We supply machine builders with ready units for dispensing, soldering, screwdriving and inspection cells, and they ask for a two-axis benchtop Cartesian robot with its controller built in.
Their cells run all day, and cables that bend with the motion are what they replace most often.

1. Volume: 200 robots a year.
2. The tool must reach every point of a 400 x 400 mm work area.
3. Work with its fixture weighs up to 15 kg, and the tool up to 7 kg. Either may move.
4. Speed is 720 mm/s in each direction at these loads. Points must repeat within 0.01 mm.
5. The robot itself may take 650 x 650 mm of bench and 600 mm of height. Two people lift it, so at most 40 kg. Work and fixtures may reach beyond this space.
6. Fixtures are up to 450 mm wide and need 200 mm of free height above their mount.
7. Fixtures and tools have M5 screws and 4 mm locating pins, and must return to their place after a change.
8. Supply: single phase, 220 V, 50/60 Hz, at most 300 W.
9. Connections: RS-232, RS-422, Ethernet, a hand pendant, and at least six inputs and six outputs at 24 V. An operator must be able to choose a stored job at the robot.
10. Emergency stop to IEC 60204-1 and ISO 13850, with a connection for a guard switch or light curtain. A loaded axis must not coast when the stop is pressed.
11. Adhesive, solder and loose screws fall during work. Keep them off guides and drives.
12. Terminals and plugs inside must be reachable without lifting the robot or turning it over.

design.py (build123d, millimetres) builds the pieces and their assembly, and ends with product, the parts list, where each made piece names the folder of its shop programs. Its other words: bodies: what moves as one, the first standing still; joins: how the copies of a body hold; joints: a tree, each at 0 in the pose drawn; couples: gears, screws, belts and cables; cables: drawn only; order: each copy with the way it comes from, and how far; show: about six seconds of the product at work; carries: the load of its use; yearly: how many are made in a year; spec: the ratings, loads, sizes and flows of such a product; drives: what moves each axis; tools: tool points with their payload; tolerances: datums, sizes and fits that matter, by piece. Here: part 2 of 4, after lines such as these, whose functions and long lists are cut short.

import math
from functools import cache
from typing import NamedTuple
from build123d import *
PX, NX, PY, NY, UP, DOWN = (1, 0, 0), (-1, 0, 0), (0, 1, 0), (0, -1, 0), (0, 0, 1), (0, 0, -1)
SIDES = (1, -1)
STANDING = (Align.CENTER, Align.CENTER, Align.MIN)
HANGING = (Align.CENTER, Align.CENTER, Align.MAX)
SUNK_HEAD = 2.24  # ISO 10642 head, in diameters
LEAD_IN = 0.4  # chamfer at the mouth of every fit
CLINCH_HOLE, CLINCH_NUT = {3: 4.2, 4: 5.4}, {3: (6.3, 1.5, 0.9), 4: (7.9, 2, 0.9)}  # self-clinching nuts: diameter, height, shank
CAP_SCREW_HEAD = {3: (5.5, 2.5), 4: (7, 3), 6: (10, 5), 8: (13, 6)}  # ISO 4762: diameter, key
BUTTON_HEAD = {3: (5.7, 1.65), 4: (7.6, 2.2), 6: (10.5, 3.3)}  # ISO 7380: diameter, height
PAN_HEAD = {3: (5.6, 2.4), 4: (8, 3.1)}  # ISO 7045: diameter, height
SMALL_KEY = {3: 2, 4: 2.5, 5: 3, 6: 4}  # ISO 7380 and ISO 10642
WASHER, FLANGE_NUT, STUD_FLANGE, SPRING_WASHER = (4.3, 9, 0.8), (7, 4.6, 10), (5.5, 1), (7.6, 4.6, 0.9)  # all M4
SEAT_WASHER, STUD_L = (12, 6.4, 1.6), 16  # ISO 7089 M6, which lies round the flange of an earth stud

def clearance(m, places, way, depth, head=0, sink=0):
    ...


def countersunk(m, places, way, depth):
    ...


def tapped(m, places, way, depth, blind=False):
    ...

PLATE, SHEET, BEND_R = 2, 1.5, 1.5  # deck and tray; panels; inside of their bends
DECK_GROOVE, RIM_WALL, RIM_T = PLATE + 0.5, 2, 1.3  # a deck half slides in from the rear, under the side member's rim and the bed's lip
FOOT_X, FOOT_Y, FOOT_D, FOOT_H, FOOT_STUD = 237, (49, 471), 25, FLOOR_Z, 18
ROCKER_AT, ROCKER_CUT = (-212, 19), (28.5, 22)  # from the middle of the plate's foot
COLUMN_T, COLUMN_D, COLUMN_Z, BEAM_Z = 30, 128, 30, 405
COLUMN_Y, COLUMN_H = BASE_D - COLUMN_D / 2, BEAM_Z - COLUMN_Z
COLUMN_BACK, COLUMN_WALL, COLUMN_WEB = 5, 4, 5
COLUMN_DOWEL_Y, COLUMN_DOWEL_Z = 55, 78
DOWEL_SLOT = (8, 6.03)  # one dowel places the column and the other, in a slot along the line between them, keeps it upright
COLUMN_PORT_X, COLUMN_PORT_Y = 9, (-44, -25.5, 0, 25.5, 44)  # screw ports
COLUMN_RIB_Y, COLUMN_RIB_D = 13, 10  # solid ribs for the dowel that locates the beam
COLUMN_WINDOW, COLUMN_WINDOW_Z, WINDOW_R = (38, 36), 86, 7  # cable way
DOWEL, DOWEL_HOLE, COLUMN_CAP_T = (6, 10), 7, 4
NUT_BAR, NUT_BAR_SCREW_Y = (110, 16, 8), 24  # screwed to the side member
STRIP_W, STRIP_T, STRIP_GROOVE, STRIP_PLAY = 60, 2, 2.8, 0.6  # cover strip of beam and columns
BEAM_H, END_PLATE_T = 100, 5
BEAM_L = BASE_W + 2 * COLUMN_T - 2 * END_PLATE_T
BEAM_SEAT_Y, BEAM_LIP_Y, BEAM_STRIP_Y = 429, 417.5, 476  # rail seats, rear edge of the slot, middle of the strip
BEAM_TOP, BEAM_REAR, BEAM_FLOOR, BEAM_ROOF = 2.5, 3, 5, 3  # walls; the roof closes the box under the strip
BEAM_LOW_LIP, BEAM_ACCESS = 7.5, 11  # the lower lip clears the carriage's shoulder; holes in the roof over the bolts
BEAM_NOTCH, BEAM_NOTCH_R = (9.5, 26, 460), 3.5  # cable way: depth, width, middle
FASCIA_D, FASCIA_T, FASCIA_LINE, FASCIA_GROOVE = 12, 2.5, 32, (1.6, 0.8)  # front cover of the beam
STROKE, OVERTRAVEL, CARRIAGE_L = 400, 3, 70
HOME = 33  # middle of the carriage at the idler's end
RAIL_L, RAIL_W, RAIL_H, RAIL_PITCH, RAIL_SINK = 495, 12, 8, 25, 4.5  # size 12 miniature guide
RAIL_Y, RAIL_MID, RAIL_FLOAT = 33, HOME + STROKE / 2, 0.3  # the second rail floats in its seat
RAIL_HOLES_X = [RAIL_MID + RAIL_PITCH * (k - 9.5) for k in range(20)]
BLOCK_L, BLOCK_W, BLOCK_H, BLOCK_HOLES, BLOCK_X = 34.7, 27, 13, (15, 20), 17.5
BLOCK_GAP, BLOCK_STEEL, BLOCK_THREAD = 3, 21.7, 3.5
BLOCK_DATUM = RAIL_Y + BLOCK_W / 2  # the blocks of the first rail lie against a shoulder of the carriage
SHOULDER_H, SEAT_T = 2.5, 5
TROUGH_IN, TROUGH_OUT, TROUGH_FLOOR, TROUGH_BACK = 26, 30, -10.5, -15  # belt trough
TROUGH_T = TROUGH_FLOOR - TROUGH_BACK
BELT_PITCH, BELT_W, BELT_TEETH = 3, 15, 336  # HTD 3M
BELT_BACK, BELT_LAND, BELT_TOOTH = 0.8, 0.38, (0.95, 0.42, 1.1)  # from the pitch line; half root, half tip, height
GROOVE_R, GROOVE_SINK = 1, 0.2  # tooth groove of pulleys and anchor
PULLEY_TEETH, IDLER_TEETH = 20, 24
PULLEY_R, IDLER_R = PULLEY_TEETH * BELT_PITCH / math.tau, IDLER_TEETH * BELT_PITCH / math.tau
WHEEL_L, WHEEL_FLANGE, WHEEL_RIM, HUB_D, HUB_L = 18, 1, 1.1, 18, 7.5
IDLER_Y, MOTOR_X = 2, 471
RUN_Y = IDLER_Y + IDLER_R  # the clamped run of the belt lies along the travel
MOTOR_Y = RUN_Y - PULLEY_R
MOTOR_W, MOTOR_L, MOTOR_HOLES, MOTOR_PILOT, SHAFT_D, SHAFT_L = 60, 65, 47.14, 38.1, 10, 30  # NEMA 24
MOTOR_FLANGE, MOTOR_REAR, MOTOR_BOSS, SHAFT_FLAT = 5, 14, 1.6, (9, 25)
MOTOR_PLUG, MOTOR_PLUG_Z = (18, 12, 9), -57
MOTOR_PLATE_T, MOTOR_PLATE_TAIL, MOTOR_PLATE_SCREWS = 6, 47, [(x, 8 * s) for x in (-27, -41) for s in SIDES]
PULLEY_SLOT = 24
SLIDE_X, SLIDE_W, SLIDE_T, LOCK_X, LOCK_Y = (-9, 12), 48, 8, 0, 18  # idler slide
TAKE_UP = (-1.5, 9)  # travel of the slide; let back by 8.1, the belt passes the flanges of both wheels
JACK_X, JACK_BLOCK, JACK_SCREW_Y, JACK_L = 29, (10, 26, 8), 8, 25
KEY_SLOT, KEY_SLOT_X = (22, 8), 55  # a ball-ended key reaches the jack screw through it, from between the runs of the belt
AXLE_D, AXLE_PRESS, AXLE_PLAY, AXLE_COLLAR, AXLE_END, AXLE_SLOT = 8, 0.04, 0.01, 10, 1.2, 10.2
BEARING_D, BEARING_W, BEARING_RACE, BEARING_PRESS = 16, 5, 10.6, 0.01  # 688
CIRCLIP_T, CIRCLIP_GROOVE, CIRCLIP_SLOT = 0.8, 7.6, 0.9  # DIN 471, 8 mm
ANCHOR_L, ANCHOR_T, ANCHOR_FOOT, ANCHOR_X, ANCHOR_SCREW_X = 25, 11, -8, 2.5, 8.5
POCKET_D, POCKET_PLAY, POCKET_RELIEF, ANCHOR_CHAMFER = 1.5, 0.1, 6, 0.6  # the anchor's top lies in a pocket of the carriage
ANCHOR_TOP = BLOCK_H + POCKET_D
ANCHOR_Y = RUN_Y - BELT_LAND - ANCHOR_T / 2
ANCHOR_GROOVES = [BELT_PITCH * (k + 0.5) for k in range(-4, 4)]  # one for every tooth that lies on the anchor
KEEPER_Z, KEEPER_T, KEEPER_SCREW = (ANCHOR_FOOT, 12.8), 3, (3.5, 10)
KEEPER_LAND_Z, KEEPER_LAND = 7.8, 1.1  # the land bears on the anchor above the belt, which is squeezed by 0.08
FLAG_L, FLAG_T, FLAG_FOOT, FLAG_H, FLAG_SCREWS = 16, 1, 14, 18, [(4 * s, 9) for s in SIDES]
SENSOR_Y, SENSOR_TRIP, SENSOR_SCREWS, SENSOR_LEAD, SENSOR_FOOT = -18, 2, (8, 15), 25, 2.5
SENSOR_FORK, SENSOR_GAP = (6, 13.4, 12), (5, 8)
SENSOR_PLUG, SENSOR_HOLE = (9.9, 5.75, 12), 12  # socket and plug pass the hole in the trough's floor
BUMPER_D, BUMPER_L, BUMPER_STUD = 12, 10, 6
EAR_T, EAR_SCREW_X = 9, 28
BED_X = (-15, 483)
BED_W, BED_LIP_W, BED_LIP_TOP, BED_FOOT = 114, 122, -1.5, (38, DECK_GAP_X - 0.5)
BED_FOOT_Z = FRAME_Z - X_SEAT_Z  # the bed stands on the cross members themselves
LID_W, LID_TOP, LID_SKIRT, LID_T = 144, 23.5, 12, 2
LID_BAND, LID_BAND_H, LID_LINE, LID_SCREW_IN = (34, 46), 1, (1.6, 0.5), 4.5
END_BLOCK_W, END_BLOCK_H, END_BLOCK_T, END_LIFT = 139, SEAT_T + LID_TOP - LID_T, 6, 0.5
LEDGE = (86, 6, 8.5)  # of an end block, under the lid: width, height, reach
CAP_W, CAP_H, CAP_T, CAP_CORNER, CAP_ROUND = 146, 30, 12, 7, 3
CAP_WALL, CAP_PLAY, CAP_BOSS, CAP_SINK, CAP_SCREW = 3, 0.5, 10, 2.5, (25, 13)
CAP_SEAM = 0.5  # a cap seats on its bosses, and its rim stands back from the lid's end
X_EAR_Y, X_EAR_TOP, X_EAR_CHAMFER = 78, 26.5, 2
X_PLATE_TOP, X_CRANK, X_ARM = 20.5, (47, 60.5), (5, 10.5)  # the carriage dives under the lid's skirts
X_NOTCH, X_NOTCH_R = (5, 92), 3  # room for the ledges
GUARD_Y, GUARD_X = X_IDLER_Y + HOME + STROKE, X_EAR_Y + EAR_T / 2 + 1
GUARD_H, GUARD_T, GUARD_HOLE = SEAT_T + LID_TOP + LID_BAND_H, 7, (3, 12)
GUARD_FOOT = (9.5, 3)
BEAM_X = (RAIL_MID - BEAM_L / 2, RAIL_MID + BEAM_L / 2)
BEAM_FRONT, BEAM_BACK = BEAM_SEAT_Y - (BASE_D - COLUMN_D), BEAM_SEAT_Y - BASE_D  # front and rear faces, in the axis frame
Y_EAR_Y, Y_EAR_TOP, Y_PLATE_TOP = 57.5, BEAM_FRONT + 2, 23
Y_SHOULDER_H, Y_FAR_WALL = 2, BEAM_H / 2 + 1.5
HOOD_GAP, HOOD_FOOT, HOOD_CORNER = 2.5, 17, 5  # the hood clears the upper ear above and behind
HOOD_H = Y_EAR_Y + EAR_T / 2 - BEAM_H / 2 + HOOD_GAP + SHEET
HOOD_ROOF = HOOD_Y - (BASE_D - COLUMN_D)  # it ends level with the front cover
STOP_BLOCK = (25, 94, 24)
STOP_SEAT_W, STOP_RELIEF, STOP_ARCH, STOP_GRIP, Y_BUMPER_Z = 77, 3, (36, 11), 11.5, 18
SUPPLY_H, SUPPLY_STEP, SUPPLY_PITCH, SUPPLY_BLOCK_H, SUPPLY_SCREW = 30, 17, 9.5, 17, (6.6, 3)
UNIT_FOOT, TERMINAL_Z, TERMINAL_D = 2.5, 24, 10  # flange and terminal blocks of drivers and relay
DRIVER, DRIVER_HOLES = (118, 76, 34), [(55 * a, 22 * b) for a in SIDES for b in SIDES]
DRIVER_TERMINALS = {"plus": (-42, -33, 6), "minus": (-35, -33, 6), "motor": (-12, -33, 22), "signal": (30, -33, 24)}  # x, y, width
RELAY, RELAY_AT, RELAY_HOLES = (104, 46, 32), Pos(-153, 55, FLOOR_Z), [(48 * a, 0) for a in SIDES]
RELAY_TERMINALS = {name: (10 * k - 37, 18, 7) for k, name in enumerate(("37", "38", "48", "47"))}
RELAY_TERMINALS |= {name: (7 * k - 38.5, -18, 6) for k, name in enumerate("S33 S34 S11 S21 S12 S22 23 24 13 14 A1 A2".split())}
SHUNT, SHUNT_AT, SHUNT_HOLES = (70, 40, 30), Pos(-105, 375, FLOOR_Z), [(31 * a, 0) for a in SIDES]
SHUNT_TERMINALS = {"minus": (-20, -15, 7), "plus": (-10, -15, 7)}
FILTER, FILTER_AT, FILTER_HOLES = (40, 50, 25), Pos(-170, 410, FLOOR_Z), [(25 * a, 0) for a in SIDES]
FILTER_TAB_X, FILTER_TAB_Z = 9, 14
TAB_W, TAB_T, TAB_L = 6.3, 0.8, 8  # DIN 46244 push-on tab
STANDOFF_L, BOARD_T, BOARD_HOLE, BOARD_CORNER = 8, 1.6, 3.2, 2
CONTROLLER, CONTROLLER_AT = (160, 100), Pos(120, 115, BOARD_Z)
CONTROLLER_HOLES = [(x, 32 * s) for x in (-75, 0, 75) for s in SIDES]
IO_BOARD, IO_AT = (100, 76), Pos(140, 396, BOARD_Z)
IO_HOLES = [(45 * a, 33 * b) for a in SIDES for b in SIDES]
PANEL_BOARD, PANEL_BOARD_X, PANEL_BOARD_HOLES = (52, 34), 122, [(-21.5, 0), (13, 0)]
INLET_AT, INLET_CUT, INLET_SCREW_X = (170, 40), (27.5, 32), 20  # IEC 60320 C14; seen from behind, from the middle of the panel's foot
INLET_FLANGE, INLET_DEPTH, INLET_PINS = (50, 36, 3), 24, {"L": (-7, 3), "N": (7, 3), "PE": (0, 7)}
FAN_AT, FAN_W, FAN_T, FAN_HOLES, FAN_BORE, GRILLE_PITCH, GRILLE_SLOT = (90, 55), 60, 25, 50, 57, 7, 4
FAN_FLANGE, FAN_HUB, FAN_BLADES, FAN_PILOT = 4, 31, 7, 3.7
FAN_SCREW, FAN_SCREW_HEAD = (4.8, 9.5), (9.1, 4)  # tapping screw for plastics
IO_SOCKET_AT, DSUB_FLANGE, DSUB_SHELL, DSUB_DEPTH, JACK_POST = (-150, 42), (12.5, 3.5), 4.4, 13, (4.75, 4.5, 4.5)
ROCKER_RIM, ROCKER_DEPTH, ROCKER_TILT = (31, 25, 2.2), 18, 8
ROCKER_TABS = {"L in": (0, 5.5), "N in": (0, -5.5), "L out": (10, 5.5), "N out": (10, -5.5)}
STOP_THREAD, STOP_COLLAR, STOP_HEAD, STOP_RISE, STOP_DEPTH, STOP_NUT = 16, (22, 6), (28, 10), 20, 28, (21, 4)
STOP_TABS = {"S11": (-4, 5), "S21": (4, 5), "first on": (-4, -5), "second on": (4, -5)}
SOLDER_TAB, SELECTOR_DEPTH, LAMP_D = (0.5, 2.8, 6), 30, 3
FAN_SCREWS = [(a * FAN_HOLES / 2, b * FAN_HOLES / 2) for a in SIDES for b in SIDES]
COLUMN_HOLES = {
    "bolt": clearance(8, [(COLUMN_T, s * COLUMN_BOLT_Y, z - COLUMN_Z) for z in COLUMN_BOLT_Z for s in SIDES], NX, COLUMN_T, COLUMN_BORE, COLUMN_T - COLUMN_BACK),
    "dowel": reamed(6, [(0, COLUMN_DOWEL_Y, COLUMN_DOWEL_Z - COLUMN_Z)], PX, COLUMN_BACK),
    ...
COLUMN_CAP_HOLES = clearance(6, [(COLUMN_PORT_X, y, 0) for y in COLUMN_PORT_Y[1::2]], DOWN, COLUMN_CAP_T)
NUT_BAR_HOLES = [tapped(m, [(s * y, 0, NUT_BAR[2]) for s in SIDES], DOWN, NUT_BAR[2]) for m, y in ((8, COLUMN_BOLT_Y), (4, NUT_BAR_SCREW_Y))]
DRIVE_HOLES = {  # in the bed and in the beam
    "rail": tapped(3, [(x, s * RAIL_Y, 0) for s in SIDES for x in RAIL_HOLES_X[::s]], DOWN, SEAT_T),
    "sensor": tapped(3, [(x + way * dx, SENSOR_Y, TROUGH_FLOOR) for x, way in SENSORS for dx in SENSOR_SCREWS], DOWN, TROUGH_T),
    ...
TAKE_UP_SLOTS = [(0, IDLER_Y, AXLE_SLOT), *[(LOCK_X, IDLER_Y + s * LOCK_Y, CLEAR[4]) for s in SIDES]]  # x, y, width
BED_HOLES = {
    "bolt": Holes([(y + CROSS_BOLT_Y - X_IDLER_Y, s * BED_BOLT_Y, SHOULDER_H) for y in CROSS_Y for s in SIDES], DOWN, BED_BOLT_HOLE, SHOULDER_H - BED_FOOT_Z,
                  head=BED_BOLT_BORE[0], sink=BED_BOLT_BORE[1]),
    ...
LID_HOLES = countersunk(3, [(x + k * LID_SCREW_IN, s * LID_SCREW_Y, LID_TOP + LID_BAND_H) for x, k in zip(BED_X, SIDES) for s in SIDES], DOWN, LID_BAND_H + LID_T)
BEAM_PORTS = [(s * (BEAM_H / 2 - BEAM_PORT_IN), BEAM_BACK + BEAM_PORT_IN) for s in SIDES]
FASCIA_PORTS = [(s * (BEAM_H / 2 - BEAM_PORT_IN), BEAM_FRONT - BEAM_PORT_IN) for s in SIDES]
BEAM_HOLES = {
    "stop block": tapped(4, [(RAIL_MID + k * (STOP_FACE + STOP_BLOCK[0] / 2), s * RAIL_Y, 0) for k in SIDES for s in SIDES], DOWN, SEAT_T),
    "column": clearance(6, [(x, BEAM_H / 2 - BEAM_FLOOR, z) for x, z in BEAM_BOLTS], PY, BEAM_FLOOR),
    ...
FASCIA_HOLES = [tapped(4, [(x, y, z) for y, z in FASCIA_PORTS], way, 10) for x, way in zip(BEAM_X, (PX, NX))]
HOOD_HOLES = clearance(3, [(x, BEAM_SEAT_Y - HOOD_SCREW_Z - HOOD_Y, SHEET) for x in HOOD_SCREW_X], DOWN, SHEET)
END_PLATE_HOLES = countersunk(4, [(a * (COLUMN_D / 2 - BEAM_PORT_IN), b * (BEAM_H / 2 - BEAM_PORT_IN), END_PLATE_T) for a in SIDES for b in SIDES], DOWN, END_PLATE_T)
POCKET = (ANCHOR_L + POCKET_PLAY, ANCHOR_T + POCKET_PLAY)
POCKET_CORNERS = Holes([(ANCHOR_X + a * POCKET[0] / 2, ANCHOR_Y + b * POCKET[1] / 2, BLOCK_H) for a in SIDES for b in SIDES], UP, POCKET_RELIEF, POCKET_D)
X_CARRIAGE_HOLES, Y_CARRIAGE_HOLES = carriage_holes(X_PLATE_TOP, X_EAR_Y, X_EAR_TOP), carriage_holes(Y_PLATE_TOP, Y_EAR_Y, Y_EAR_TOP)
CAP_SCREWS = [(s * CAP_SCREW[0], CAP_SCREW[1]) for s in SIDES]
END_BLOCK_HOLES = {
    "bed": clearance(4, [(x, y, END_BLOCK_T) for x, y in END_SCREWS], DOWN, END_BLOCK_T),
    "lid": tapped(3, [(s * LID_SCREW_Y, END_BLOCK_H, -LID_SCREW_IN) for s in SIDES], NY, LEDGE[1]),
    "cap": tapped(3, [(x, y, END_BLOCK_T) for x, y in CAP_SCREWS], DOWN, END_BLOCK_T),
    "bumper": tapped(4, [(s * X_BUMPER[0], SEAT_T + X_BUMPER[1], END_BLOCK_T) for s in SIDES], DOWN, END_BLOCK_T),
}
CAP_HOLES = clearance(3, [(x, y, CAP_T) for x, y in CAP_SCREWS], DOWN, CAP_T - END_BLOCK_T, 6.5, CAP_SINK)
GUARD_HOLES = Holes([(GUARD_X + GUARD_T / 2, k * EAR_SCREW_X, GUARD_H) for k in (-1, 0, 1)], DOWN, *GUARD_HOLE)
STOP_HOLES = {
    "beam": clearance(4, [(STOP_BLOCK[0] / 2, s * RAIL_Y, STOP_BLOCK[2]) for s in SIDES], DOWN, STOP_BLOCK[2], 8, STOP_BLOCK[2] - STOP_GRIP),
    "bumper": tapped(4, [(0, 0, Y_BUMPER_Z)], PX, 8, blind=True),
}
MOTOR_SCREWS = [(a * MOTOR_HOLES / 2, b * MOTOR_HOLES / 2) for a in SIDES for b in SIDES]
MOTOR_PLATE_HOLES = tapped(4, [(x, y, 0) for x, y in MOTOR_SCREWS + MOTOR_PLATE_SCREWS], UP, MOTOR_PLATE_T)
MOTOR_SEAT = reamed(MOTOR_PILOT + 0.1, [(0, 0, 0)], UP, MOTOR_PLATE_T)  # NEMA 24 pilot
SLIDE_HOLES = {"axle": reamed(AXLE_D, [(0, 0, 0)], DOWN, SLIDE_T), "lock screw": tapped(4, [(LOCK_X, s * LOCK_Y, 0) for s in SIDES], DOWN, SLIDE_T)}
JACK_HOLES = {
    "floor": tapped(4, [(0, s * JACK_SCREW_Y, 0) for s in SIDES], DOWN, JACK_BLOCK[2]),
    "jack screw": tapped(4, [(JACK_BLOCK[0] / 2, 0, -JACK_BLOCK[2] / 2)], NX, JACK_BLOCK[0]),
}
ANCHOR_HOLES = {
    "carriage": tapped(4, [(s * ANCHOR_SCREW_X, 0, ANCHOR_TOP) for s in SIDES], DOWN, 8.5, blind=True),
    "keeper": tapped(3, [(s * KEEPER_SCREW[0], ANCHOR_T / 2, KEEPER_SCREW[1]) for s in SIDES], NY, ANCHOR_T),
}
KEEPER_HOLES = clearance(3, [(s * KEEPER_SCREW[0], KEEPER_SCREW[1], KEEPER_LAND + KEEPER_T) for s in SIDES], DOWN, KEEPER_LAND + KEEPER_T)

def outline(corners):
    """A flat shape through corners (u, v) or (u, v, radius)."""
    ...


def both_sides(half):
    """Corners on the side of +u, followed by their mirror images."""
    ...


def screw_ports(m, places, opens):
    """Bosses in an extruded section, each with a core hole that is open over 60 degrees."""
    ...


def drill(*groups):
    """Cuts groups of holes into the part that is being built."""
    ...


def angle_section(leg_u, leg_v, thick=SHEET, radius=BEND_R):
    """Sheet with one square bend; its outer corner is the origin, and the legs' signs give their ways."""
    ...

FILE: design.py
# ---------------------------------------------------------------- bridge
def strip_seat(face, middle, inward):
    """The mouth of a duct with a groove on each side, as corners (depth, across) from the face inward, one list for each side."""
    half = [(STRIP_W / 2, 0, 0.5), (STRIP_W / 2, STRIP_T), (STRIP_W / 2 + STRIP_GROOVE, STRIP_T), (STRIP_W / 2 + STRIP_GROOVE, 2 * STRIP_T), (STRIP_W / 2, 2 * STRIP_T)]
    return [[(face + inward * c[1], middle + s * c[0], *c[2:]) for c in half] for s in SIDES]


def column_section():
    half, web = COLUMN_D / 2, STRIP_W / 2 + COLUMN_WEB
    rear, front = strip_seat(COLUMN_T, 0, -1)
    with BuildSketch() as section:
        add(outline([(0, -half, 1), (COLUMN_T, -half, 1.5), *front, (COLUMN_BACK, -STRIP_W / 2), (COLUMN_BACK, STRIP_W / 2), *rear[::-1], (COLUMN_T, half, 1.5), (0, half, 1)]))
        with Locations(*[((COLUMN_BACK + COLUMN_T - COLUMN_WALL) / 2, s * (web + half - COLUMN_WALL) / 2) for s in SIDES]):
            RectangleRounded(COLUMN_T - COLUMN_BACK - COLUMN_WALL, half - COLUMN_WALL - web, 1.5, mode=Mode.SUBTRACT)
        with Locations(*[(COLUMN_BACK, s * STRIP_W / 2) for s in SIDES]):
            Rectangle(8, 4)
        with Locations(*[(COLUMN_PORT_X, s * COLUMN_RIB_Y) for s in SIDES]):
            Circle(COLUMN_RIB_D / 2)
        screw_ports(6, [(COLUMN_PORT_X, y) for y in COLUMN_PORT_Y], 0)
    return section.sketch


def dowel_slot():
    with BuildSketch(Plane.YZ) as slot:
        with Locations((-COLUMN_DOWEL_Y, COLUMN_DOWEL_Z - COLUMN_Z)):
            SlotOverall(*DOWEL_SLOT)
    return slot.sketch


@cache
def make_column():
    with BuildPart() as column:
        extrude(column_section(), COLUMN_H)
        with BuildSketch(Plane.YZ):
            with Locations((0, COLUMN_WINDOW_Z - COLUMN_Z)):
                RectangleRounded(*COLUMN_WINDOW, WINDOW_R)
        extrude(amount=COLUMN_T, mode=Mode.SUBTRACT)
        extrude(dowel_slot(), COLUMN_BACK, mode=Mode.SUBTRACT)
        chamfer(column.edges(Select.LAST).group_by(Axis.X)[0], LEAD_IN)
        drill(*COLUMN_HOLES.values())
    return column.part


def strip_section():
    """Flush on top, with a tongue under each edge."""
    edge, top, low = STRIP_W / 2 - STRIP_PLAY, -STRIP_T - STRIP_PLAY / 2, -2 * STRIP_T + STRIP_PLAY / 2
    tip = edge + STRIP_GROOVE
    return outline(both_sides([(edge, 0, 0.5), (edge, top), (tip, top, 0.5), (tip, low, 0.5), (edge - STRIP_T, low, 0.5), (edge - STRIP_T, -STRIP_T, 0.5)]))


COLUMN_STRIP_L, BEAM_STRIP_L = COLUMN_H - STRIP_PLAY, BEAM_L - STRIP_PLAY


def strip(length):
    with BuildPart() as part:
        extrude(strip_section(), length)
    return part.part


def make_column_strip():
    return strip(COLUMN_STRIP_L)


def make_beam_strip():
    return strip(BEAM_STRIP_L)


def make_column_cap():
    with BuildPart() as cap:
        with BuildSketch():
            RectangleRounded(COLUMN_T, COLUMN_D, 1.5, align=(Align.MIN, Align.CENTER))
        extrude(amount=-COLUMN_CAP_T)
        drill(COLUMN_CAP_HOLES)
    return cap.part


def make_nut_bar():
    with BuildPart() as bar:
        Box(*NUT_BAR, align=STANDING)
        drill(*NUT_BAR_HOLES)
    return bar.part


def guide_face(stock):
    """Shoulders, rail seats and belt trough, from -y to +y; stock is left on the seats for milling."""
    near, far = RAIL_Y + RAIL_W / 2 - stock, -RAIL_Y - RAIL_W / 2 - RAIL_FLOAT + stock
    return [(far, SHOULDER_H), (far, stock), (-TROUGH_IN, stock), (-TROUGH_IN, TROUGH_FLOOR, 1), (TROUGH_IN, TROUGH_FLOOR, 1), (TROUGH_IN, stock), (near, stock), (near, SHOULDER_H)]


GUIDE_BACK = both_sides([(TROUGH_OUT, -SEAT_T, 0.5), (TROUGH_OUT, TROUGH_BACK, 2)])


def drive_cutouts(end):
    """Slots in the trough's floor: three for the idler slide, one for the key, and an open one for the pulley."""
    with BuildSketch() as slots:
        for x, y, width in TAKE_UP_SLOTS:
            with Locations((x + sum(TAKE_UP) / 2, y)):
                SlotCenterToCenter(TAKE_UP[1] - TAKE_UP[0], width)
        with Locations((KEY_SLOT_X, IDLER_Y)):
            SlotOverall(*KEY_SLOT)
        with Locations((end, MOTOR_Y)):
            SlotCenterToCenter(2 * (end - MOTOR_X), PULLEY_SLOT)
    return Plane.XY.offset(TROUGH_FLOOR) * slots.sketch


def beam_section(stock=0):
    """A closed box, across the beam: u downward, v forward from the rail seats."""
    half, lip, middle = BEAM_H / 2, BEAM_SEAT_Y - BEAM_LIP_Y, BEAM_SEAT_Y - BEAM_STRIP_Y
    inner, roof, rear = half - BEAM_TOP, half - 2 * STRIP_T - BEAM_ROOF, BEAM_BACK + BEAM_REAR
    front_seat, rear_seat = strip_seat(-half, middle, 1)
    roof_edge = middle + STRIP_W / 2 + STRIP_GROOVE + BEAM_ROOF
    with BuildSketch() as section:
        add(outline([
            (-half, lip, 0.5), (-inner, lip, 0.5), (-inner, SHOULDER_H, 0.5), *guide_face(stock), (inner, SHOULDER_H, 0.5), (inner, BEAM_LOW_LIP, 0.5),
            (half, BEAM_LOW_LIP, 0.5), (half, BEAM_BACK, 2), (-half, BEAM_BACK, 2), *rear_seat[:-1], *front_seat[-2::-1]]))
        add(outline([(-roof, rear), (half - BEAM_FLOOR, rear), (half - BEAM_FLOOR, -SEAT_T, 1.5), *GUIDE_BACK, (-inner, -SEAT_T, 1),
                     (-inner, roof_edge, 1), (-roof, roof_edge, 1)]), mode=Mode.SUBTRACT)
        for (u, v), opens in zip(BEAM_PORTS, (135, 45)):
            screw_ports(4, [(u, v)], opens)
    return section.sketch


def make_beam():
    with BuildPart() as beam:
        with BuildSketch(Plane.YZ.offset(BEAM_X[0])):
            add(beam_section())
        extrude(amount=BEAM_L)
        extrude(drive_cutouts(BEAM_X[1]), -TROUGH_T, mode=Mode.SUBTRACT)
        with BuildSketch(Plane.XZ.offset(-BEAM_H / 2)):
            with Locations((BEAM_X[0], BEAM_SEAT_Y - BEAM_NOTCH[2])):
                RectangleRounded(2 * BEAM_NOTCH[0], BEAM_NOTCH[1], BEAM_NOTCH_R)
        extrude(amount=BEAM_FLOOR, mode=Mode.SUBTRACT)
        drill(*DRIVE_HOLES.values(), *BEAM_HOLES.values())
    return beam.part


def fascia_section():
    half, back, (wide, deep) = BEAM_H / 2, BEAM_FRONT - FASCIA_T, FASCIA_GROOVE
    with BuildSketch() as section:
        add(outline(both_sides([
            (FASCIA_LINE - wide / 2, BEAM_FRONT), (FASCIA_LINE, BEAM_FRONT - deep), (FASCIA_LINE + wide / 2, BEAM_FRONT), (half, BEAM_FRONT, 2),
            (half, BEAM_FRONT - FASCIA_D, 0.5), (half - FASCIA_T, BEAM_FRONT - FASCIA_D, 0.5), (half - FASCIA_T, back)])))
        for (u, v), s in zip(FASCIA_PORTS, SIDES):
            with Locations((u + s * 2.5, v + 2.5)):
                Rectangle(5, 5)
            screw_ports(4, [(u, v)], 270 - 45 * s)
    return section.sketch


def make_fascia():
    with BuildPart() as fascia:
        with BuildSketch(Plane.YZ.offset(BEAM_X[0])):
            add(fascia_section())
        extrude(amount=BEAM_L)
        drill(*FASCIA_HOLES)
    return fascia.part


def make_end_plate():
    with BuildPart() as plate:
        with BuildSketch():
            RectangleRounded(COLUMN_D, BEAM_H, 2)
        extrude(amount=END_PLATE_T)
        drill(END_PLATE_HOLES)
    return plate.part


def make_hood():
    """Keeps what falls out of the slot for the upper ear: a foot on the beam, an upright behind the ear and a roof over it."""
    bend = BEND_R + SHEET
    with BuildPart() as hood:
        with BuildSketch(Plane.YZ):
            add(outline([(0, 0, bend), (HOOD_FOOT, 0), (HOOD_FOOT, SHEET), (SHEET, SHEET, BEND_R), (SHEET, HOOD_H, bend), (-HOOD_ROOF, HOOD_H),
                         (-HOOD_ROOF, HOOD_H - SHEET), (0, HOOD_H - SHEET, BEND_R)]))
        extrude(amount=BEAM_L / 2, both=True)
        fillet(hood.edges().filter_by(Axis.Z).group_by(Axis.Y)[0], HOOD_CORNER)
        drill(HOOD_HOLES)
    return hood.part


def make_stop_block():
    length, width, height = STOP_BLOCK
    with BuildPart() as block:
        with BuildSketch(Plane.YZ):
            add(outline(both_sides([(STOP_ARCH[0] / 2, STOP_ARCH[1]), (STOP_ARCH[0] / 2, 0), (STOP_SEAT_W / 2, 0), (STOP_SEAT_W / 2, STOP_RELIEF), (width / 2, STOP_RELIEF), (width / 2, height)])))
        extrude(amount=length)
        drill(*STOP_HOLES.values())
    return block.part


def cut_anchor_pocket():
    with Locations((ANCHOR_X, ANCHOR_Y, BLOCK_H)):
        Box(*POCKET, POCKET_D, align=STANDING, mode=Mode.SUBTRACT)
    drill(POCKET_CORNERS)


def make_y_carriage():
    outer, inner, low = Y_EAR_Y + EAR_T / 2, Y_EAR_Y - EAR_T / 2, BLOCK_H - Y_SHOULDER_H
    with BuildPart() as carriage:
        with BuildSketch(Plane.YZ):
            add(outline([(-Y_FAR_WALL, low), (-Y_FAR_WALL, BLOCK_H), (BLOCK_DATUM, BLOCK_H), (BLOCK_DATUM, low),
                         *both_sides([(outer, low), (outer, Y_EAR_TOP), (inner, Y_EAR_TOP), (inner, Y_PLATE_TOP)])]))
        extrude(amount=CARRIAGE_L / 2, both=True)
        cut_anchor_pocket()
        drill(*Y_CARRIAGE_HOLES.values())
    return carriage.part


# ---------------------------------------------------------------- work axis
def bed_section(stock=0):
    (inner, outer), lip = BED_FOOT, BED_FOOT_Z + DECK_GROOVE
    edge = [(BED_W / 2, SHOULDER_H, 1), (BED_W / 2, BED_LIP_TOP), (BED_LIP_W / 2, BED_LIP_TOP, 0.5), (BED_LIP_W / 2, lip, 0.5), (outer, lip),
            (outer, BED_FOOT_Z, 0.5), (inner, BED_FOOT_Z, 0.5), (inner, -SEAT_T)]
    return outline([*guide_face(stock), *edge, *GUIDE_BACK, *both_sides(edge)[len(edge):]])


def make_bed():
    with BuildPart() as bed:
        with BuildSketch(Plane.YZ.offset(BED_X[0])):
            add(bed_section())
        extrude(amount=BED_X[1] - BED_X[0])
        extrude(drive_cutouts(BED_X[1]), -TROUGH_T, mode=Mode.SUBTRACT)
        drill(*DRIVE_HOLES.values(), *BED_HOLES.values())
    return bed.part


def lid_section():
    """Two raised bands, each between two fine grooves."""
    half, (inner, outer), band, (wide, deep) = LID_W / 2, LID_BAND, LID_TOP + LID_BAND_H, LID_LINE
    return outline(both_sides([(inner - wide, LID_TOP), (inner - wide, LID_TOP - deep), (inner, LID_TOP - deep), (inner, band, 0.4), (outer, band, 0.4),
                               (outer, LID_TOP - deep), (outer + wide, LID_TOP - deep), (outer + wide, LID_TOP), (half, LID_TOP, 3), (half, LID_SKIRT, 0.5),
                               (half - LID_T, LID_SKIRT, 0.5), (half - LID_T, LID_TOP - LID_T, 1)]))


def make_lid():
    with BuildPart() as lid:
        with BuildSketch(Plane.YZ.offset(BED_X[0])):
            add(lid_section())
        extrude(amount=BED_X[1] - BED_X[0])
        drill(LID_HOLES)
    return lid.part


END_BLOCK_OUTLINE = both_sides([(END_BLOCK_W / 2, END_LIFT), (END_BLOCK_W / 2, END_BLOCK_H, 4)])
CAP_OUTLINE = both_sides([(CAP_W / 2, END_LIFT), (CAP_W / 2, CAP_H, CAP_CORNER)])
CAP_POCKET = both_sides([(END_BLOCK_W / 2 + CAP_PLAY, 0), (END_BLOCK_W / 2 + CAP_PLAY, END_BLOCK_H + CAP_PLAY, 4.5)])


def make_end_block():
    with BuildPart() as block:
        extrude(outline(END_BLOCK_OUTLINE), END_BLOCK_T)
        with Locations((0, END_BLOCK_H, 0)):
            Box(*LEDGE, align=(Align.CENTER, Align.MAX, Align.MAX))
        drill(*END_BLOCK_HOLES.values())
    return block.part


@cache
def make_end_cap():
    with BuildPart() as cap:
        with BuildSketch(Plane.XY.offset(CAP_SEAM)):
            add(outline(CAP_OUTLINE))
        extrude(amount=CAP_T - CAP_SEAM)
        fillet(cap.faces().sort_by(Axis.Z)[-1].edges().sort_by(Axis.Y)[1:], CAP_ROUND)
        extrude(outline(CAP_POCKET), CAP_T - CAP_WALL, mode=Mode.SUBTRACT)
        with Locations(*[(x, y, END_BLOCK_T) for x, y in CAP_SCREWS]):
            Cylinder(CAP_BOSS / 2, CAP_T - CAP_WALL - END_BLOCK_T, align=STANDING)
        drill(CAP_HOLES)
    return cap.part


def make_x_carriage():
    outer, inner, (low, high) = X_EAR_Y + EAR_T / 2, X_EAR_Y - EAR_T / 2, X_ARM
    with BuildPart() as carriage:
        with BuildSketch(Plane.YZ):
            add(outline([(-X_CRANK[0], low), (-X_CRANK[0], BLOCK_H), (BLOCK_DATUM, BLOCK_H), (BLOCK_DATUM, low),
                         *both_sides([(outer - X_EAR_CHAMFER, low), (outer, low + X_EAR_CHAMFER), (outer, X_EAR_TOP), (inner, X_EAR_TOP), (inner, high),
                                      (X_CRANK[1], high), (X_CRANK[1], X_PLATE_TOP)])]))
        extrude(amount=CARRIAGE_L / 2, both=True)
        with BuildSketch(Plane.XY.offset(BLOCK_H)):
            with GridLocations(CARRIAGE_L, 0, 2, 1):
                RectangleRounded(2 * X_NOTCH[0], X_NOTCH[1], X_NOTCH_R)
        extrude(amount=X_PLATE_TOP - BLOCK_H, mode=Mode.SUBTRACT)
        cut_anchor_pocket()
        drill(*X_CARRIAGE_HOLES.values())
    return carriage.part


def guard_section():
    toe, sole = GUARD_X - GUARD_FOOT[0], GUARD_FOOT[1]
    return outline([(toe, 0), (GUARD_X, 0), (GUARD_X + GUARD_T, GUARD_T), (GUARD_X + GUARD_T, GUARD_H, 0.5), (GUARD_X, GUARD_H, 0.5),
                    (GUARD_X, GUARD_T), (GUARD_X - GUARD_T + sole, sole), (toe, sole)])


def make_finger_guard():
    with BuildPart() as guard:
        with BuildSketch(Plane.XZ):
            add(guard_section())
        extrude(amount=CARRIAGE_L / 2, both=True)
        drill(GUARD_HOLES)
    return guard.part


# ---------------------------------------------------------------- drive pieces of both axes
MOTOR_PLATE_OUTLINE = [(x, s * MOTOR_W / 2, 2) for x, s in ((-MOTOR_PLATE_TAIL, -1), (MOTOR_W / 2, -1), (MOTOR_W / 2, 1), (-MOTOR_PLATE_TAIL, 1))]
SLIDE_OUTLINE = [(x, s * SLIDE_W / 2, 2) for x, s in zip((SLIDE_X[0], SLIDE_X[1], SLIDE_X[1], SLIDE_X[0]), (-1, -1, 1, 1))]


def make_motor_plate():
    with BuildPart() as plate:
        extrude(outline(MOTOR_PLATE_OUTLINE), MOTOR_PLATE_T)
        drill(MOTOR_SEAT, MOTOR_PLATE_HOLES)
    return plate.part


def make_idler_slide():
    with BuildPart() as slide:
        extrude(outline(SLIDE_OUTLINE), -SLIDE_T)
        drill(*SLIDE_HOLES.values())
    return slide.part


def make_jack_block():
    with BuildPart() as block:
        Box(*JACK_BLOCK, align=HANGING)
        drill(*JACK_HOLES.values())
    return block.part


AXLE_SEAT = -WHEEL_L / 2 - TROUGH_BACK  # heights above the slide's face
AXLE_GROOVE = AXLE_SEAT + WHEEL_L
AXLE_TOP, AXLE_FOOT = AXLE_GROOVE + CIRCLIP_SLOT + AXLE_END, 0.5 - SLIDE_T


def make_idler_axle():
    r, press, c = (AXLE_D - AXLE_PLAY) / 2, (AXLE_D + AXLE_PRESS) / 2, LEAD_IN
    with BuildPart() as axle:
        with BuildSketch(Plane.XZ):
            add(outline([(0, AXLE_FOOT), (press - c, AXLE_FOOT), (press, AXLE_FOOT + c), (press, 0), (AXLE_COLLAR / 2, 0), (AXLE_COLLAR / 2, AXLE_SEAT), (r, AXLE_SEAT),
                         (r, AXLE_GROOVE), (CIRCLIP_GROOVE / 2, AXLE_GROOVE), (CIRCLIP_GROOVE / 2, AXLE_GROOVE + CIRCLIP_SLOT), (r, AXLE_GROOVE + CIRCLIP_SLOT),
                         (r, AXLE_TOP - c), (r - c, AXLE_TOP), (0, AXLE_TOP)]))
        revolve(axis=Axis.Z)
    return axle.part


@cache
def make_belt_anchor():
    """Eight teeth of the belt lie in its grooves; its chamfered top finds the pocket of the carriage."""
    with BuildPart() as anchor:
        with Locations((0, 0, ANCHOR_FOOT)):
            Box(ANCHOR_L, ANCHOR_T, ANCHOR_TOP - ANCHOR_FOOT, align=STANDING)
        chamfer(anchor.faces().sort_by(Axis.Z)[-1].edges(), ANCHOR_CHAMFER)
        with BuildSketch(Plane.XY.offset(ANCHOR_FOOT)):
            with Locations(*[(x, ANCHOR_T / 2 - GROOVE_SINK) for x in ANCHOR_GROOVES]):
                Circle(GROOVE_R)
                Rectangle(2 * GROOVE_R, GROOVE_R, align=(Align.CENTER, Align.MIN))
        extrude(amount=ANCHOR_TOP - ANCHOR_FOOT, mode=Mode.SUBTRACT)
        drill(*ANCHOR_HOLES.values())
    return anchor.part


def make_belt_keeper():
    with BuildPart() as keeper:
        with BuildSketch(Plane.YZ):
            (foot, top), back = KEEPER_Z, KEEPER_LAND + KEEPER_T
            add(outline([(foot, KEEPER_LAND), (KEEPER_LAND_Z, KEEPER_LAND), (KEEPER_LAND_Z, 0), (top, 0), (top, back), (foot, back)]))
        extrude(amount=ANCHOR_L / 2, both=True)
        drill(KEEPER_HOLES)
    return keeper.part

def make_flag():
    with BuildPart() as flag:
        with BuildSketch(Plane.YZ):
            add(angle_section(FLAG_FOOT, -FLAG_H, FLAG_T, FLAG_T))
        extrude(amount=FLAG_L / 2, both=True)
        drill(clearance(3, [(x, y, 0) for x, y in FLAG_SCREWS], DOWN, FLAG_T))
    return flag.part


# ---------------------------------------------------------------- circuit boards
def board(size, holes):
    with BuildPart() as bare:
        with BuildSketch():
            RectangleRounded(*size, BOARD_CORNER)
            with Locations(*holes):
                Circle(BOARD_HOLE / 2, mode=Mode.SUBTRACT)
        extrude(amount=BOARD_T)
    return bare.part


def make_controller_board():
    return board(CONTROLLER, CONTROLLER_HOLES)


def make_io_board():
    return board(IO_BOARD, IO_HOLES)


def make_panel_board():
    return board(PANEL_BOARD, PANEL_BOARD_HOLES)


# ---------------------------------------------------------------- bought: fasteners
@cache
def make_screw(standard, m, length):
    with BuildPart() as screw:
        Cylinder(m / 2, length, align=HANGING)
        if standard == "ISO10642":
            Cone(m / 2, SUNK_HEAD * m / 2, (SUNK_HEAD - 1) * m / 2, align=HANGING)
            top, key = 0, SMALL_KEY[m]
        elif standard == "ISO4762":
            d, key = CAP_SCREW_HEAD[m]
            Cylinder(d / 2, m, align=STANDING)
            top = m
        elif standard == "ISO4026":
            top, key = 0, m / 2
        else:
            d, top = (BUTTON_HEAD if standard == "ISO7380" else PAN_HEAD)[m]
            key = SMALL_KEY[m]
            Cylinder(d / 2, top, align=STANDING)
            fillet(screw.edges().sort_by(Axis.Z)[-1], 0.75 * top)
        with BuildSketch(Plane.XY.offset(top)):
            if standard == "ISO7045":
                Rectangle(m, m / 5)
                Rectangle(m / 5, m)
            else:
                RegularPolygon(key / 2, 6, major_radius=False)
        extrude(amount=-0.4 * m, mode=Mode.SUBTRACT)
    return screw.part


@cache
def make_fan_screw():
    (d, length), (head, high) = FAN_SCREW, FAN_SCREW_HEAD
    with BuildPart() as screw:
        with BuildSketch(Plane.XZ):
            add(outline([(0, -length), (0.5, -length), (d / 2, 0.8 * d - length), (d / 2, 0), (head / 2, 0), (head / 2, high, high / 2), (0, high)]))
        revolve(axis=Axis.Z)
        with BuildSketch(Plane.XY.offset(high)):
            Rectangle(d, d / 5)
            Rectangle(d / 5, d)
        extrude(amount=-high / 2, mode=Mode.SUBTRACT)
    return screw.part


@cache
def make_ring(outer, bore, height):
    """Washer, spacer or standoff."""
    with BuildPart() as ring:
        Cylinder(outer / 2, height, align=STANDING)
        Hole(bore / 2)
    return ring.part


def make_washer():
    return make_ring(WASHER[1], WASHER[0], WASHER[2])


@cache
def make_spring_washer():
    outer, bore, thick = SPRING_WASHER
    with BuildPart() as washer:
        Cylinder(outer / 2, thick, align=STANDING)
        Hole(bore / 2)
        with Locations(Location((outer / 2, 0, thick / 2), (30, 0, 0))):  # the slanting split
            Box(outer / 2, 0.3, 4 * thick, mode=Mode.SUBTRACT)
    return washer.part


def make_dowel():
    with BuildPart() as dowel:
        Cylinder(DOWEL[0] / 2, DOWEL[1], align=STANDING)
        chamfer(dowel.edges().filter_by(GeomType.CIRCLE), DOWEL[0] / 10)
    return dowel.part


@cache
def make_flange_nut():
    flats, height, flange = FLANGE_NUT
    with BuildPart() as nut:
        with BuildSketch():
            RegularPolygon(flats / 2, 6, major_radius=False)
        extrude(amount=height)
        Cylinder(flange / 2, WASHER[2], align=STANDING)
        Hole(2)
    return nut.part


@cache
def make_clinch_nut(m):
    d, height, shank = CLINCH_NUT[m]
    with BuildPart() as nut:
        Cylinder(d / 2, height, align=STANDING)
        Cylinder(CLINCH_HOLE[m] / 2, shank, align=HANGING)
        Hole(m / 2)
    return nut.part


@cache
def make_weld_stud():
    with BuildPart() as stud:
        Cylinder(2, STUD_L, align=STANDING)
        chamfer(stud.edges().sort_by(Axis.Z)[-1], 0.4)
        Cylinder(STUD_FLANGE[0] / 2, STUD_FLANGE[1], align=STANDING)
    return stud.part


@cache
def make_jack_post():
    flats, height, stud = JACK_POST
    with BuildPart() as post:
        with BuildSketch():
            RegularPolygon(flats / 2, 6, major_radius=False)
        extrude(amount=height)
        Cylinder(1.5, stud, align=HANGING)
        with Locations((0, 0, height)):
            Hole(1.5, height - 1)
    return post.part


def make_ring_nut(m, d, height):
    with BuildPart() as nut:
        with BuildSketch():
            Circle(d / 2)
            Circle(m / 2, mode=Mode.SUBTRACT)
            with PolarLocations(d / 2, 4, 45):
                Rectangle(1.6, 3, mode=Mode.SUBTRACT)
        extrude(amount=height)
    return nut.part


@cache
def make_circlip():
    inner = CIRCLIP_GROOVE / 2
    with BuildPart() as circlip:
        with BuildSketch():
            with Locations((0, 0.3)):
                Circle(inner + 1.2)
            with Locations(*[(s * 2.1, -inner - 0.9) for s in SIDES]):
                RectangleRounded(2.4, 3.6, 0.5)
                Circle(0.6, mode=Mode.SUBTRACT)
            Circle(inner, mode=Mode.SUBTRACT)
            Rectangle(1.8, AXLE_D, align=(Align.CENTER, Align.MAX), mode=Mode.SUBTRACT)
        extrude(amount=CIRCLIP_T)
    return circlip.part


def make_foot():
    with BuildPart() as foot:
        Cone(FOOT_D / 2 - 2, FOOT_D / 2, FOOT_H, align=HANGING)
        fillet(foot.edges().sort_by(Axis.Z)[0], 1.5)
        Cylinder(FOOT_D / 2 - 1, PLATE, align=HANGING, mode=Mode.SUBTRACT)
    return foot.part


def make_foot_stud():
    with BuildPart() as stud:
        Cylinder(3, FOOT_STUD, align=STANDING)
        chamfer(stud.edges().sort_by(Axis.Z)[-1], 0.6)
        Cylinder(FOOT_D / 2 - 1, PLATE, align=HANGING)
    return stud.part


# ---------------------------------------------------------------- bought: guides and drives
def rail_section(play=0):
    half, waist = RAIL_W / 2 + play, RAIL_W / 2 - 1 + play
    return outline(both_sides([(half, -play), (half, 3.6), (waist, 4.6), (waist, 5.4), (half, 6.4), (half, RAIL_H + play)]))


@cache
def make_rail():
    with BuildPart() as rail:
        extrude(Plane.YZ * rail_section(), RAIL_L / 2, both=True)
        with Locations(*[(x - RAIL_MID, 0, RAIL_H) for x in RAIL_HOLES_X]):
            CounterBoreHole(1.75, 3, RAIL_SINK)
    return rail.part


BLOCK_THREADS = [(a * BLOCK_HOLES[0] / 2, b * BLOCK_HOLES[1] / 2, BLOCK_H) for a in SIDES for b in SIDES]


@cache
def make_guide_block():
    with BuildPart() as block:
        with Locations((0, 0, BLOCK_GAP)):
            Box(BLOCK_STEEL, BLOCK_W, BLOCK_H - BLOCK_GAP, align=STANDING)
            Box(BLOCK_L, BLOCK_W - 0.8, BLOCK_H - BLOCK_GAP - 0.5, align=STANDING)  # end caps and wipers
        extrude(Plane.YZ * rail_section(0.05), BLOCK_L, both=True, mode=Mode.SUBTRACT)
        with Locations(*BLOCK_THREADS):
            Hole(1.5, BLOCK_THREAD)
    return block.part


def motor_section(relieved):
    with BuildSketch() as section:
        Rectangle(MOTOR_W, MOTOR_W)
        chamfer(section.vertices(), 3)
        if relieved:  # the corners behind the flange are open for the screws
            with PolarLocations(MOTOR_HOLES / math.sqrt(2) + MOTOR_W / 4, 4, 45):
                SlotCenterToCenter(MOTOR_W / 2, 9.6, mode=Mode.SUBTRACT)
    return section.sketch


@cache
def make_motor_caps():
    with BuildPart() as caps:
        extrude(motor_section(False), -MOTOR_FLANGE)
        Cylinder(MOTOR_PILOT / 2, MOTOR_BOSS, align=STANDING)
        with Locations(*MOTOR_SCREWS):
            Hole(2.55, MOTOR_FLANGE)
        with Locations((0, 0, MOTOR_BOSS)):
            Hole(SHAFT_D / 2 + 0.05, MOTOR_BOSS + MOTOR_FLANGE - 1)
        extrude(Pos(0, 0, -MOTOR_L) * motor_section(True), MOTOR_REAR)
        with Locations((0, -MOTOR_W / 2, MOTOR_PLUG_Z)):
            Box(*MOTOR_PLUG, align=(Align.CENTER, Align.MAX, Align.CENTER))  # socket and keyed angle plug as one
    return caps.part


def make_motor_stator():
    with BuildPart() as stator:
        extrude(Pos(0, 0, -MOTOR_FLANGE) * motor_section(True), MOTOR_FLANGE + MOTOR_REAR - MOTOR_L)
    return stator.part


def make_motor_shaft():
    across, length = SHAFT_FLAT
    with BuildPart() as shaft:
        with Locations((0, 0, SHAFT_L)):
            Cylinder(SHAFT_D / 2, SHAFT_L + MOTOR_FLANGE - 1.1, align=HANGING)
        chamfer(shaft.edges().sort_by(Axis.Z)[-1], 0.4)
        with Locations((across, 0, SHAFT_L)):
            Box(SHAFT_D, SHAFT_D, length, align=HANGING, mode=Mode.SUBTRACT)
    return shaft.part


FIRST_TOOTH = (HOME + ANCHOR_X + ANCHOR_GROOVES[0]) % BELT_PITCH  # along the clamped run, from the idler
PULLEY_PHASE = 90 - math.degrees((FIRST_TOOTH - MOTOR_X) % BELT_PITCH / PULLEY_R)
IDLER_PHASE = 90 - math.degrees(FIRST_TOOTH / IDLER_R)
SET_SCREW_Z = -(WHEEL_L + HUB_L) / 2
SET_SCREWS = [(PX, SHAFT_FLAT[0] - SHAFT_D / 2), (PY, SHAFT_D / 2)]  # way and tip of each; the first bears on the flat


def toothed_wheel(radius, teeth, phase):
    with BuildSketch() as section:
        Circle(radius - BELT_LAND)
        with PolarLocations(radius - BELT_LAND - GROOVE_SINK, teeth, phase):
            Circle(GROOVE_R, mode=Mode.SUBTRACT)
            Rectangle(GROOVE_R, 2 * GROOVE_R, align=(Align.MIN, Align.CENTER), mode=Mode.SUBTRACT)
    extrude(section.sketch, WHEEL_L / 2 - WHEEL_FLANGE, both=True)
    with Locations(*[(0, 0, s * (WHEEL_L - WHEEL_FLANGE) / 2) for s in SIDES]):
        Cylinder(radius + WHEEL_RIM, WHEEL_FLANGE)


@cache
def make_pulley():
    with BuildPart() as pulley:
        toothed_wheel(PULLEY_R, PULLEY_TEETH, PULLEY_PHASE)
        with Locations((0, 0, -WHEEL_L / 2)):
            Cylinder(HUB_D / 2, HUB_L, align=HANGING)
        Hole(SHAFT_D / 2)
        drill(*[tapped(4, [(0, 0, SET_SCREW_Z)], way, HUB_D) for way, _ in SET_SCREWS])
    return pulley.part


@cache
def make_idler():
    with BuildPart() as idler:
        toothed_wheel(IDLER_R, IDLER_TEETH, IDLER_PHASE)
        Hole(BEARING_D / 2 - 0.8)
        with Locations(*[(0, 0, s * (WHEEL_L - BEARING_W) / 2) for s in SIDES]):
            Cylinder((BEARING_D - BEARING_PRESS) / 2, BEARING_W, mode=Mode.SUBTRACT)
    return idler.part


@cache
def make_inner_ring():
    with BuildPart() as ring:
        Cylinder(BEARING_RACE / 2, BEARING_W, align=STANDING)
        Hole(AXLE_D / 2)
        chamfer(ring.edges().filter_by(GeomType.CIRCLE).sort_by(SortBy.RADIUS)[:2], 0.2)
    return ring.part


@cache
def make_outer_ring():
    with BuildPart() as ring:
        Cylinder(BEARING_D / 2, BEARING_W, align=STANDING)
        Hole(BEARING_RACE / 2 + 0.05)
        with Locations((0, 0, 0), (0, 0, BEARING_W)):
            Cylinder(BEARING_D / 2 - 0.8, 0.6, mode=Mode.SUBTRACT)  # the shields lie below the faces
    return ring.part


BELT_LEAN = 2 * math.atan((IDLER_R - PULLEY_R) / MOTOR_X)  # of the free run


def belt_point(s, out):
    """The point s along the pitch line, from the idler by way of the clamped run, and so far outside it."""
    wrap = (math.pi - BELT_LEAN) * PULLEY_R
    if s < MOTOR_X:
        return s, RUN_Y + out
    if s < 2 * MOTOR_X + wrap:
        angle, run = min(s - MOTOR_X, wrap) / PULLEY_R, max(s - MOTOR_X - wrap, 0)
        x, y, radius = MOTOR_X + run * math.cos(angle), MOTOR_Y - run * math.sin(angle), PULLEY_R
    else:
        angle = math.pi - BELT_LEAN + (s - 2 * MOTOR_X - wrap) / IDLER_R
        x, y, radius = 0, IDLER_Y, IDLER_R
    return x + (radius + out) * math.sin(angle), y + (radius + out) * math.cos(angle)


@cache
def make_belt():
    root, tip, height = BELT_TOOTH
    tooth = [(-root, 0), (-tip, height), (tip, height), (root, 0)]
    inside = [belt_point((FIRST_TOOTH + k * BELT_PITCH + u) % (BELT_TEETH * BELT_PITCH), -BELT_LAND - h) for k in range(BELT_TEETH) for u, h in tooth]
    with BuildPart() as belt:
        with BuildSketch():
            with BuildLine():
                free = MOTOR_X + (math.pi - BELT_LEAN) * PULLEY_R
                a, b, c, d = (belt_point(s, BELT_BACK) for s in (0, MOTOR_X, free, free + MOTOR_X))
                Line(a, b)
                TangentArc(b, c, tangent=PX)
                Line(c, d)
                TangentArc(a, d, tangent=NX)
            make_face()
            Polygon(*inside[::-1], align=None, mode=Mode.SUBTRACT)
        extrude(amount=BELT_W / 2, both=True)
    return belt.part


@cache
def make_sensor():
    with BuildPart() as sensor:
        Box(*SENSOR_FORK, align=STANDING)
        with Locations((0, 0, SENSOR_FORK[2])):
            Box(SENSOR_FORK[0], *SENSOR_GAP, align=HANGING, mode=Mode.SUBTRACT)
        Box(SENSOR_LEAD + SENSOR_HOLE / 2, 7, SENSOR_FOOT, align=(Align.MIN, Align.CENTER, Align.MIN))
        with Locations((SENSOR_LEAD, 0, 0)):
            Box(*SENSOR_PLUG[:2], SENSOR_PLUG[2] - 3, align=HANGING)  # socket and keyed plug as one
            Box(SENSOR_PLUG[0] - 1.6, SENSOR_PLUG[1] - 1.6, SENSOR_PLUG[2], align=HANGING)
        with Locations(*[(x, 0, SENSOR_FOOT) for x in SENSOR_SCREWS]):
            Hole(BOARD_HOLE / 2)
    return sensor.part


def make_bumper():
    with BuildPart() as bumper:
        Cylinder(BUMPER_D / 2, BUMPER_L, align=STANDING)
        fillet(bumper.edges().sort_by(Axis.Z)[-1], 1)
        Cylinder(BUMPER_D / 2 - 1, SHEET, align=STANDING, mode=Mode.SUBTRACT)
    return bumper.part


def make_bumper_stud():
    with BuildPart() as stud:
        Cylinder(BUMPER_D / 2 - 1, SHEET, align=STANDING)
        Cylinder(2, BUMPER_STUD, align=HANGING)
    return stud.part


# ---------------------------------------------------------------- bought: electrics
def supply_terminals(size):
    """Live, neutral, earth, then the minus and the plus terminals."""
    length, width, count = size[:3]
    return [(length / 2 - SUPPLY_STEP / 2, 3 - width / 2 + (k + 0.5) * SUPPLY_PITCH) for k in range(count)]


def make_supply(size):
    length, width, count, holes, m, deep = size
    with BuildPart() as supply:
        Box(length, width, SHEET, align=STANDING)
        with Locations((-SUPPLY_STEP / 2, 0, 0)):
            Box(length - SUPPLY_STEP, width, SUPPLY_H, align=STANDING)
        with Locations(*[(x - 1, y) for x, y in supply_terminals(size)]):
            Box(SUPPLY_STEP - 2, SUPPLY_PITCH + SHEET, SUPPLY_H - 5, align=STANDING)
        with Locations(*[(x, y, SUPPLY_BLOCK_H) for x, y in supply_terminals(size)]):
            Box(SUPPLY_STEP, SUPPLY_PITCH - SHEET, SUPPLY_H, align=STANDING, mode=Mode.SUBTRACT)
            Cylinder(SUPPLY_SCREW[0] / 2, SUPPLY_SCREW[1], align=STANDING)
        with Locations((-SUPPLY_STEP / 2, 0, SUPPLY_H)):
            with GridLocations(8, 0, (length - 2 * SUPPLY_STEP) // 8, 1):
                Box(3, width - 20, 2, mode=Mode.SUBTRACT)  # vents
        drill(tapped(m, [(x, y, 0) for x, y in holes], UP, deep + 0.5))
    return supply.part


def flanged_unit(size, holes, terminals):
    """A case on a flange, with a row of terminal blocks on a ledge."""
    length, width, height = size
    Box(length, width, UNIT_FOOT, align=STANDING)
    Box(length - 16, width, height, align=STANDING)
    with Locations(*{(0, y, TERMINAL_Z - TERMINAL_D) for _, y, _ in terminals.values()}):
        Box(length, TERMINAL_D, height, align=STANDING, mode=Mode.SUBTRACT)
    for x, y, wide in terminals.values():
        with Locations((x, y, TERMINAL_Z)):
            Box(wide, TERMINAL_D - 2, TERMINAL_D, align=HANGING)
    drill(clearance(3, [(x, y, 0) for x, y in holes], UP, UNIT_FOOT))


@cache
def make_driver():
    with BuildPart() as driver:
        flanged_unit(DRIVER, DRIVER_HOLES, DRIVER_TERMINALS)
        with Locations((0, DRIVER[1] / 2, DRIVER[2])):
            with GridLocations(7, 0, 13, 1):
                Box(4, DRIVER[1] / 2, DRIVER[2], mode=Mode.SUBTRACT)  # cooling fins
    return driver.part


def make_relay():
    with BuildPart() as relay:
        flanged_unit(RELAY, RELAY_HOLES, RELAY_TERMINALS)
    return relay.part


def make_shunt_regulator():
    with BuildPart() as regulator:
        flanged_unit(SHUNT, SHUNT_HOLES, SHUNT_TERMINALS)
    return regulator.part


def make_filter():
    with BuildPart() as line_filter:
        Box(*FILTER, align=STANDING)
        fillet(line_filter.edges().filter_by(Axis.Z), 3)
        with BuildSketch():
            SlotCenterToCenter(2 * FILTER_HOLES[0][0], 10)
        extrude(amount=UNIT_FOOT)
        with Locations(*[(s * FILTER_TAB_X, 0, FILTER_TAB_Z) for s in SIDES]):
            Box(TAB_T, FILTER[1] + 2 * TAB_L, TAB_W)
        drill(clearance(3, [(x, y, 0) for x, y in FILTER_HOLES], UP, UNIT_FOOT))
    return line_filter.part


def make_inlet():
    width, height, thick = INLET_FLANGE
    with BuildPart() as inlet:
        extrude(outline(both_sides([(15.5, -height / 2, 2), (width / 2 + 1, 0, 5), (15.5, height / 2, 2)])), thick)
        with BuildSketch():
            RectangleRounded(INLET_CUT[0] - 0.4, INLET_CUT[1] - 0.4, 2.3)
        extrude(amount=-INLET_DEPTH)
        extrude(Pos(0, 5, thick) * outline(both_sides([(12.3, -8.3), (12.3, 3.3), (7.3, 8.3)])), -16.5, mode=Mode.SUBTRACT)
        with Locations(*[(x, y, 1) for x, y in INLET_PINS.values()]):
            Box(2, 4, INLET_DEPTH, align=HANGING)
        with Locations(*[(x, y, -INLET_DEPTH) for x, y in INLET_PINS.values()]):
            Box(TAB_T, TAB_W, TAB_L, align=HANGING)
        with BuildSketch(Plane((0, -10, thick))):  # fuse drawer
            Rectangle(24, 8)
            Rectangle(23, 7, mode=Mode.SUBTRACT)
        extrude(amount=-SHEET, mode=Mode.SUBTRACT)
        drill(countersunk(3, [(s * INLET_SCREW_X, 0, thick) for s in SIDES], DOWN, thick))
    return inlet.part


def make_fan_frame():
    with BuildPart() as frame:
        with BuildSketch(Plane.XY, Plane.XY.offset(FAN_T - FAN_FLANGE)):
            RectangleRounded(FAN_W, FAN_W, 4)
        extrude(amount=FAN_FLANGE)
        Cylinder(FAN_W / 2 - 0.2, FAN_T, align=STANDING)
        Hole(FAN_BORE / 2)
        Cylinder(FAN_HUB / 2, UNIT_FOOT, align=STANDING)
        with PolarLocations(FAN_W / 4, 3, -90):
            Box(FAN_BORE / 2, 4, UNIT_FOOT, align=STANDING)
        with Locations(*FAN_SCREWS):
            Hole(FAN_PILOT / 2)
    return frame.part


def make_fan_rotor():
    low, high = UNIT_FOOT + 0.1, FAN_T - 0.5
    with BuildPart() as rotor:
        with Locations((0, 0, (low + high) / 2)):
            with PolarLocations(FAN_BORE / 3, FAN_BLADES):
                Box(FAN_BORE / 3, 1, high - low, rotation=(45, 0, 0))
            Cylinder(FAN_BORE / 2 - 0.8, high - low, mode=Mode.INTERSECT)
            Cylinder(FAN_HUB / 2, high - low)
    return rotor.part


def snap_wedges(end, width):
    """Two wedges that spring out behind a panel."""
    for s in SIDES:
        extrude(Plane.XZ * outline([(s * (end - 0.5), -SHEET), (s * (end + 0.5), -SHEET), (s * (end - 0.5), -10)]), width / 2, both=True)


def make_rocker_housing():
    with BuildPart() as housing:
        Box(*ROCKER_RIM, align=STANDING)
        chamfer(housing.faces().sort_by(Axis.Z)[-1].edges(), 0.5)
        Box(ROCKER_CUT[0] - 0.3, ROCKER_CUT[1] - 0.3, ROCKER_DEPTH, align=HANGING)
        snap_wedges(ROCKER_CUT[0] / 2, ROCKER_CUT[1] / 2)
        Box(ROCKER_CUT[0] - 2.3, ROCKER_CUT[1] - 2, 2 * ROCKER_RIM[2], mode=Mode.SUBTRACT)
        with Locations(*[(x, y, -ROCKER_DEPTH) for x, y in ROCKER_TABS.values()]):
            Box(TAB_T, TAB_W, TAB_L, align=HANGING)
    return housing.part


def make_rocker():
    half, rim = ROCKER_CUT[0] / 2 - 1.3, ROCKER_RIM[2]
    with BuildPart() as rocker:
        rise = half * math.tan(math.radians(2 * ROCKER_TILT))
        extrude(Plane.XZ * outline([(-half, -rim), (half, -rim), (half, rim + rise), (0, rim), (-half, rim)]), ROCKER_CUT[1] / 2 - 1.1, both=True)
    return rocker.part


def make_stop_body():
    with BuildPart() as body:
        Cylinder(STOP_COLLAR[0] / 2, STOP_COLLAR[1], align=STANDING)
        chamfer(body.edges().sort_by(Axis.Z)[-1], 1)
        Cylinder(STOP_THREAD / 2, STOP_DEPTH / 2, align=HANGING)
        Cylinder(STOP_THREAD / 2 - 0.7, STOP_DEPTH, align=HANGING)
        Cylinder(STOP_THREAD / 2 - 1, STOP_COLLAR[1], align=STANDING, mode=Mode.SUBTRACT)
        with Locations(*[(x, y, -STOP_DEPTH) for x, y in STOP_TABS.values()]):
            Box(*SOLDER_TAB, align=HANGING)
    return body.part


def make_stop_head():
    d, height = STOP_HEAD
    with BuildPart() as head:
        with Locations((0, 0, STOP_RISE)):
            Cylinder(d / 2, height, align=HANGING)
            fillet(head.edges().sort_by(Axis.Z)[-1], height / 2)
            Cylinder(STOP_THREAD / 2 - 1.05, STOP_RISE - STOP_COLLAR[1] + 2, align=HANGING)
    return head.part
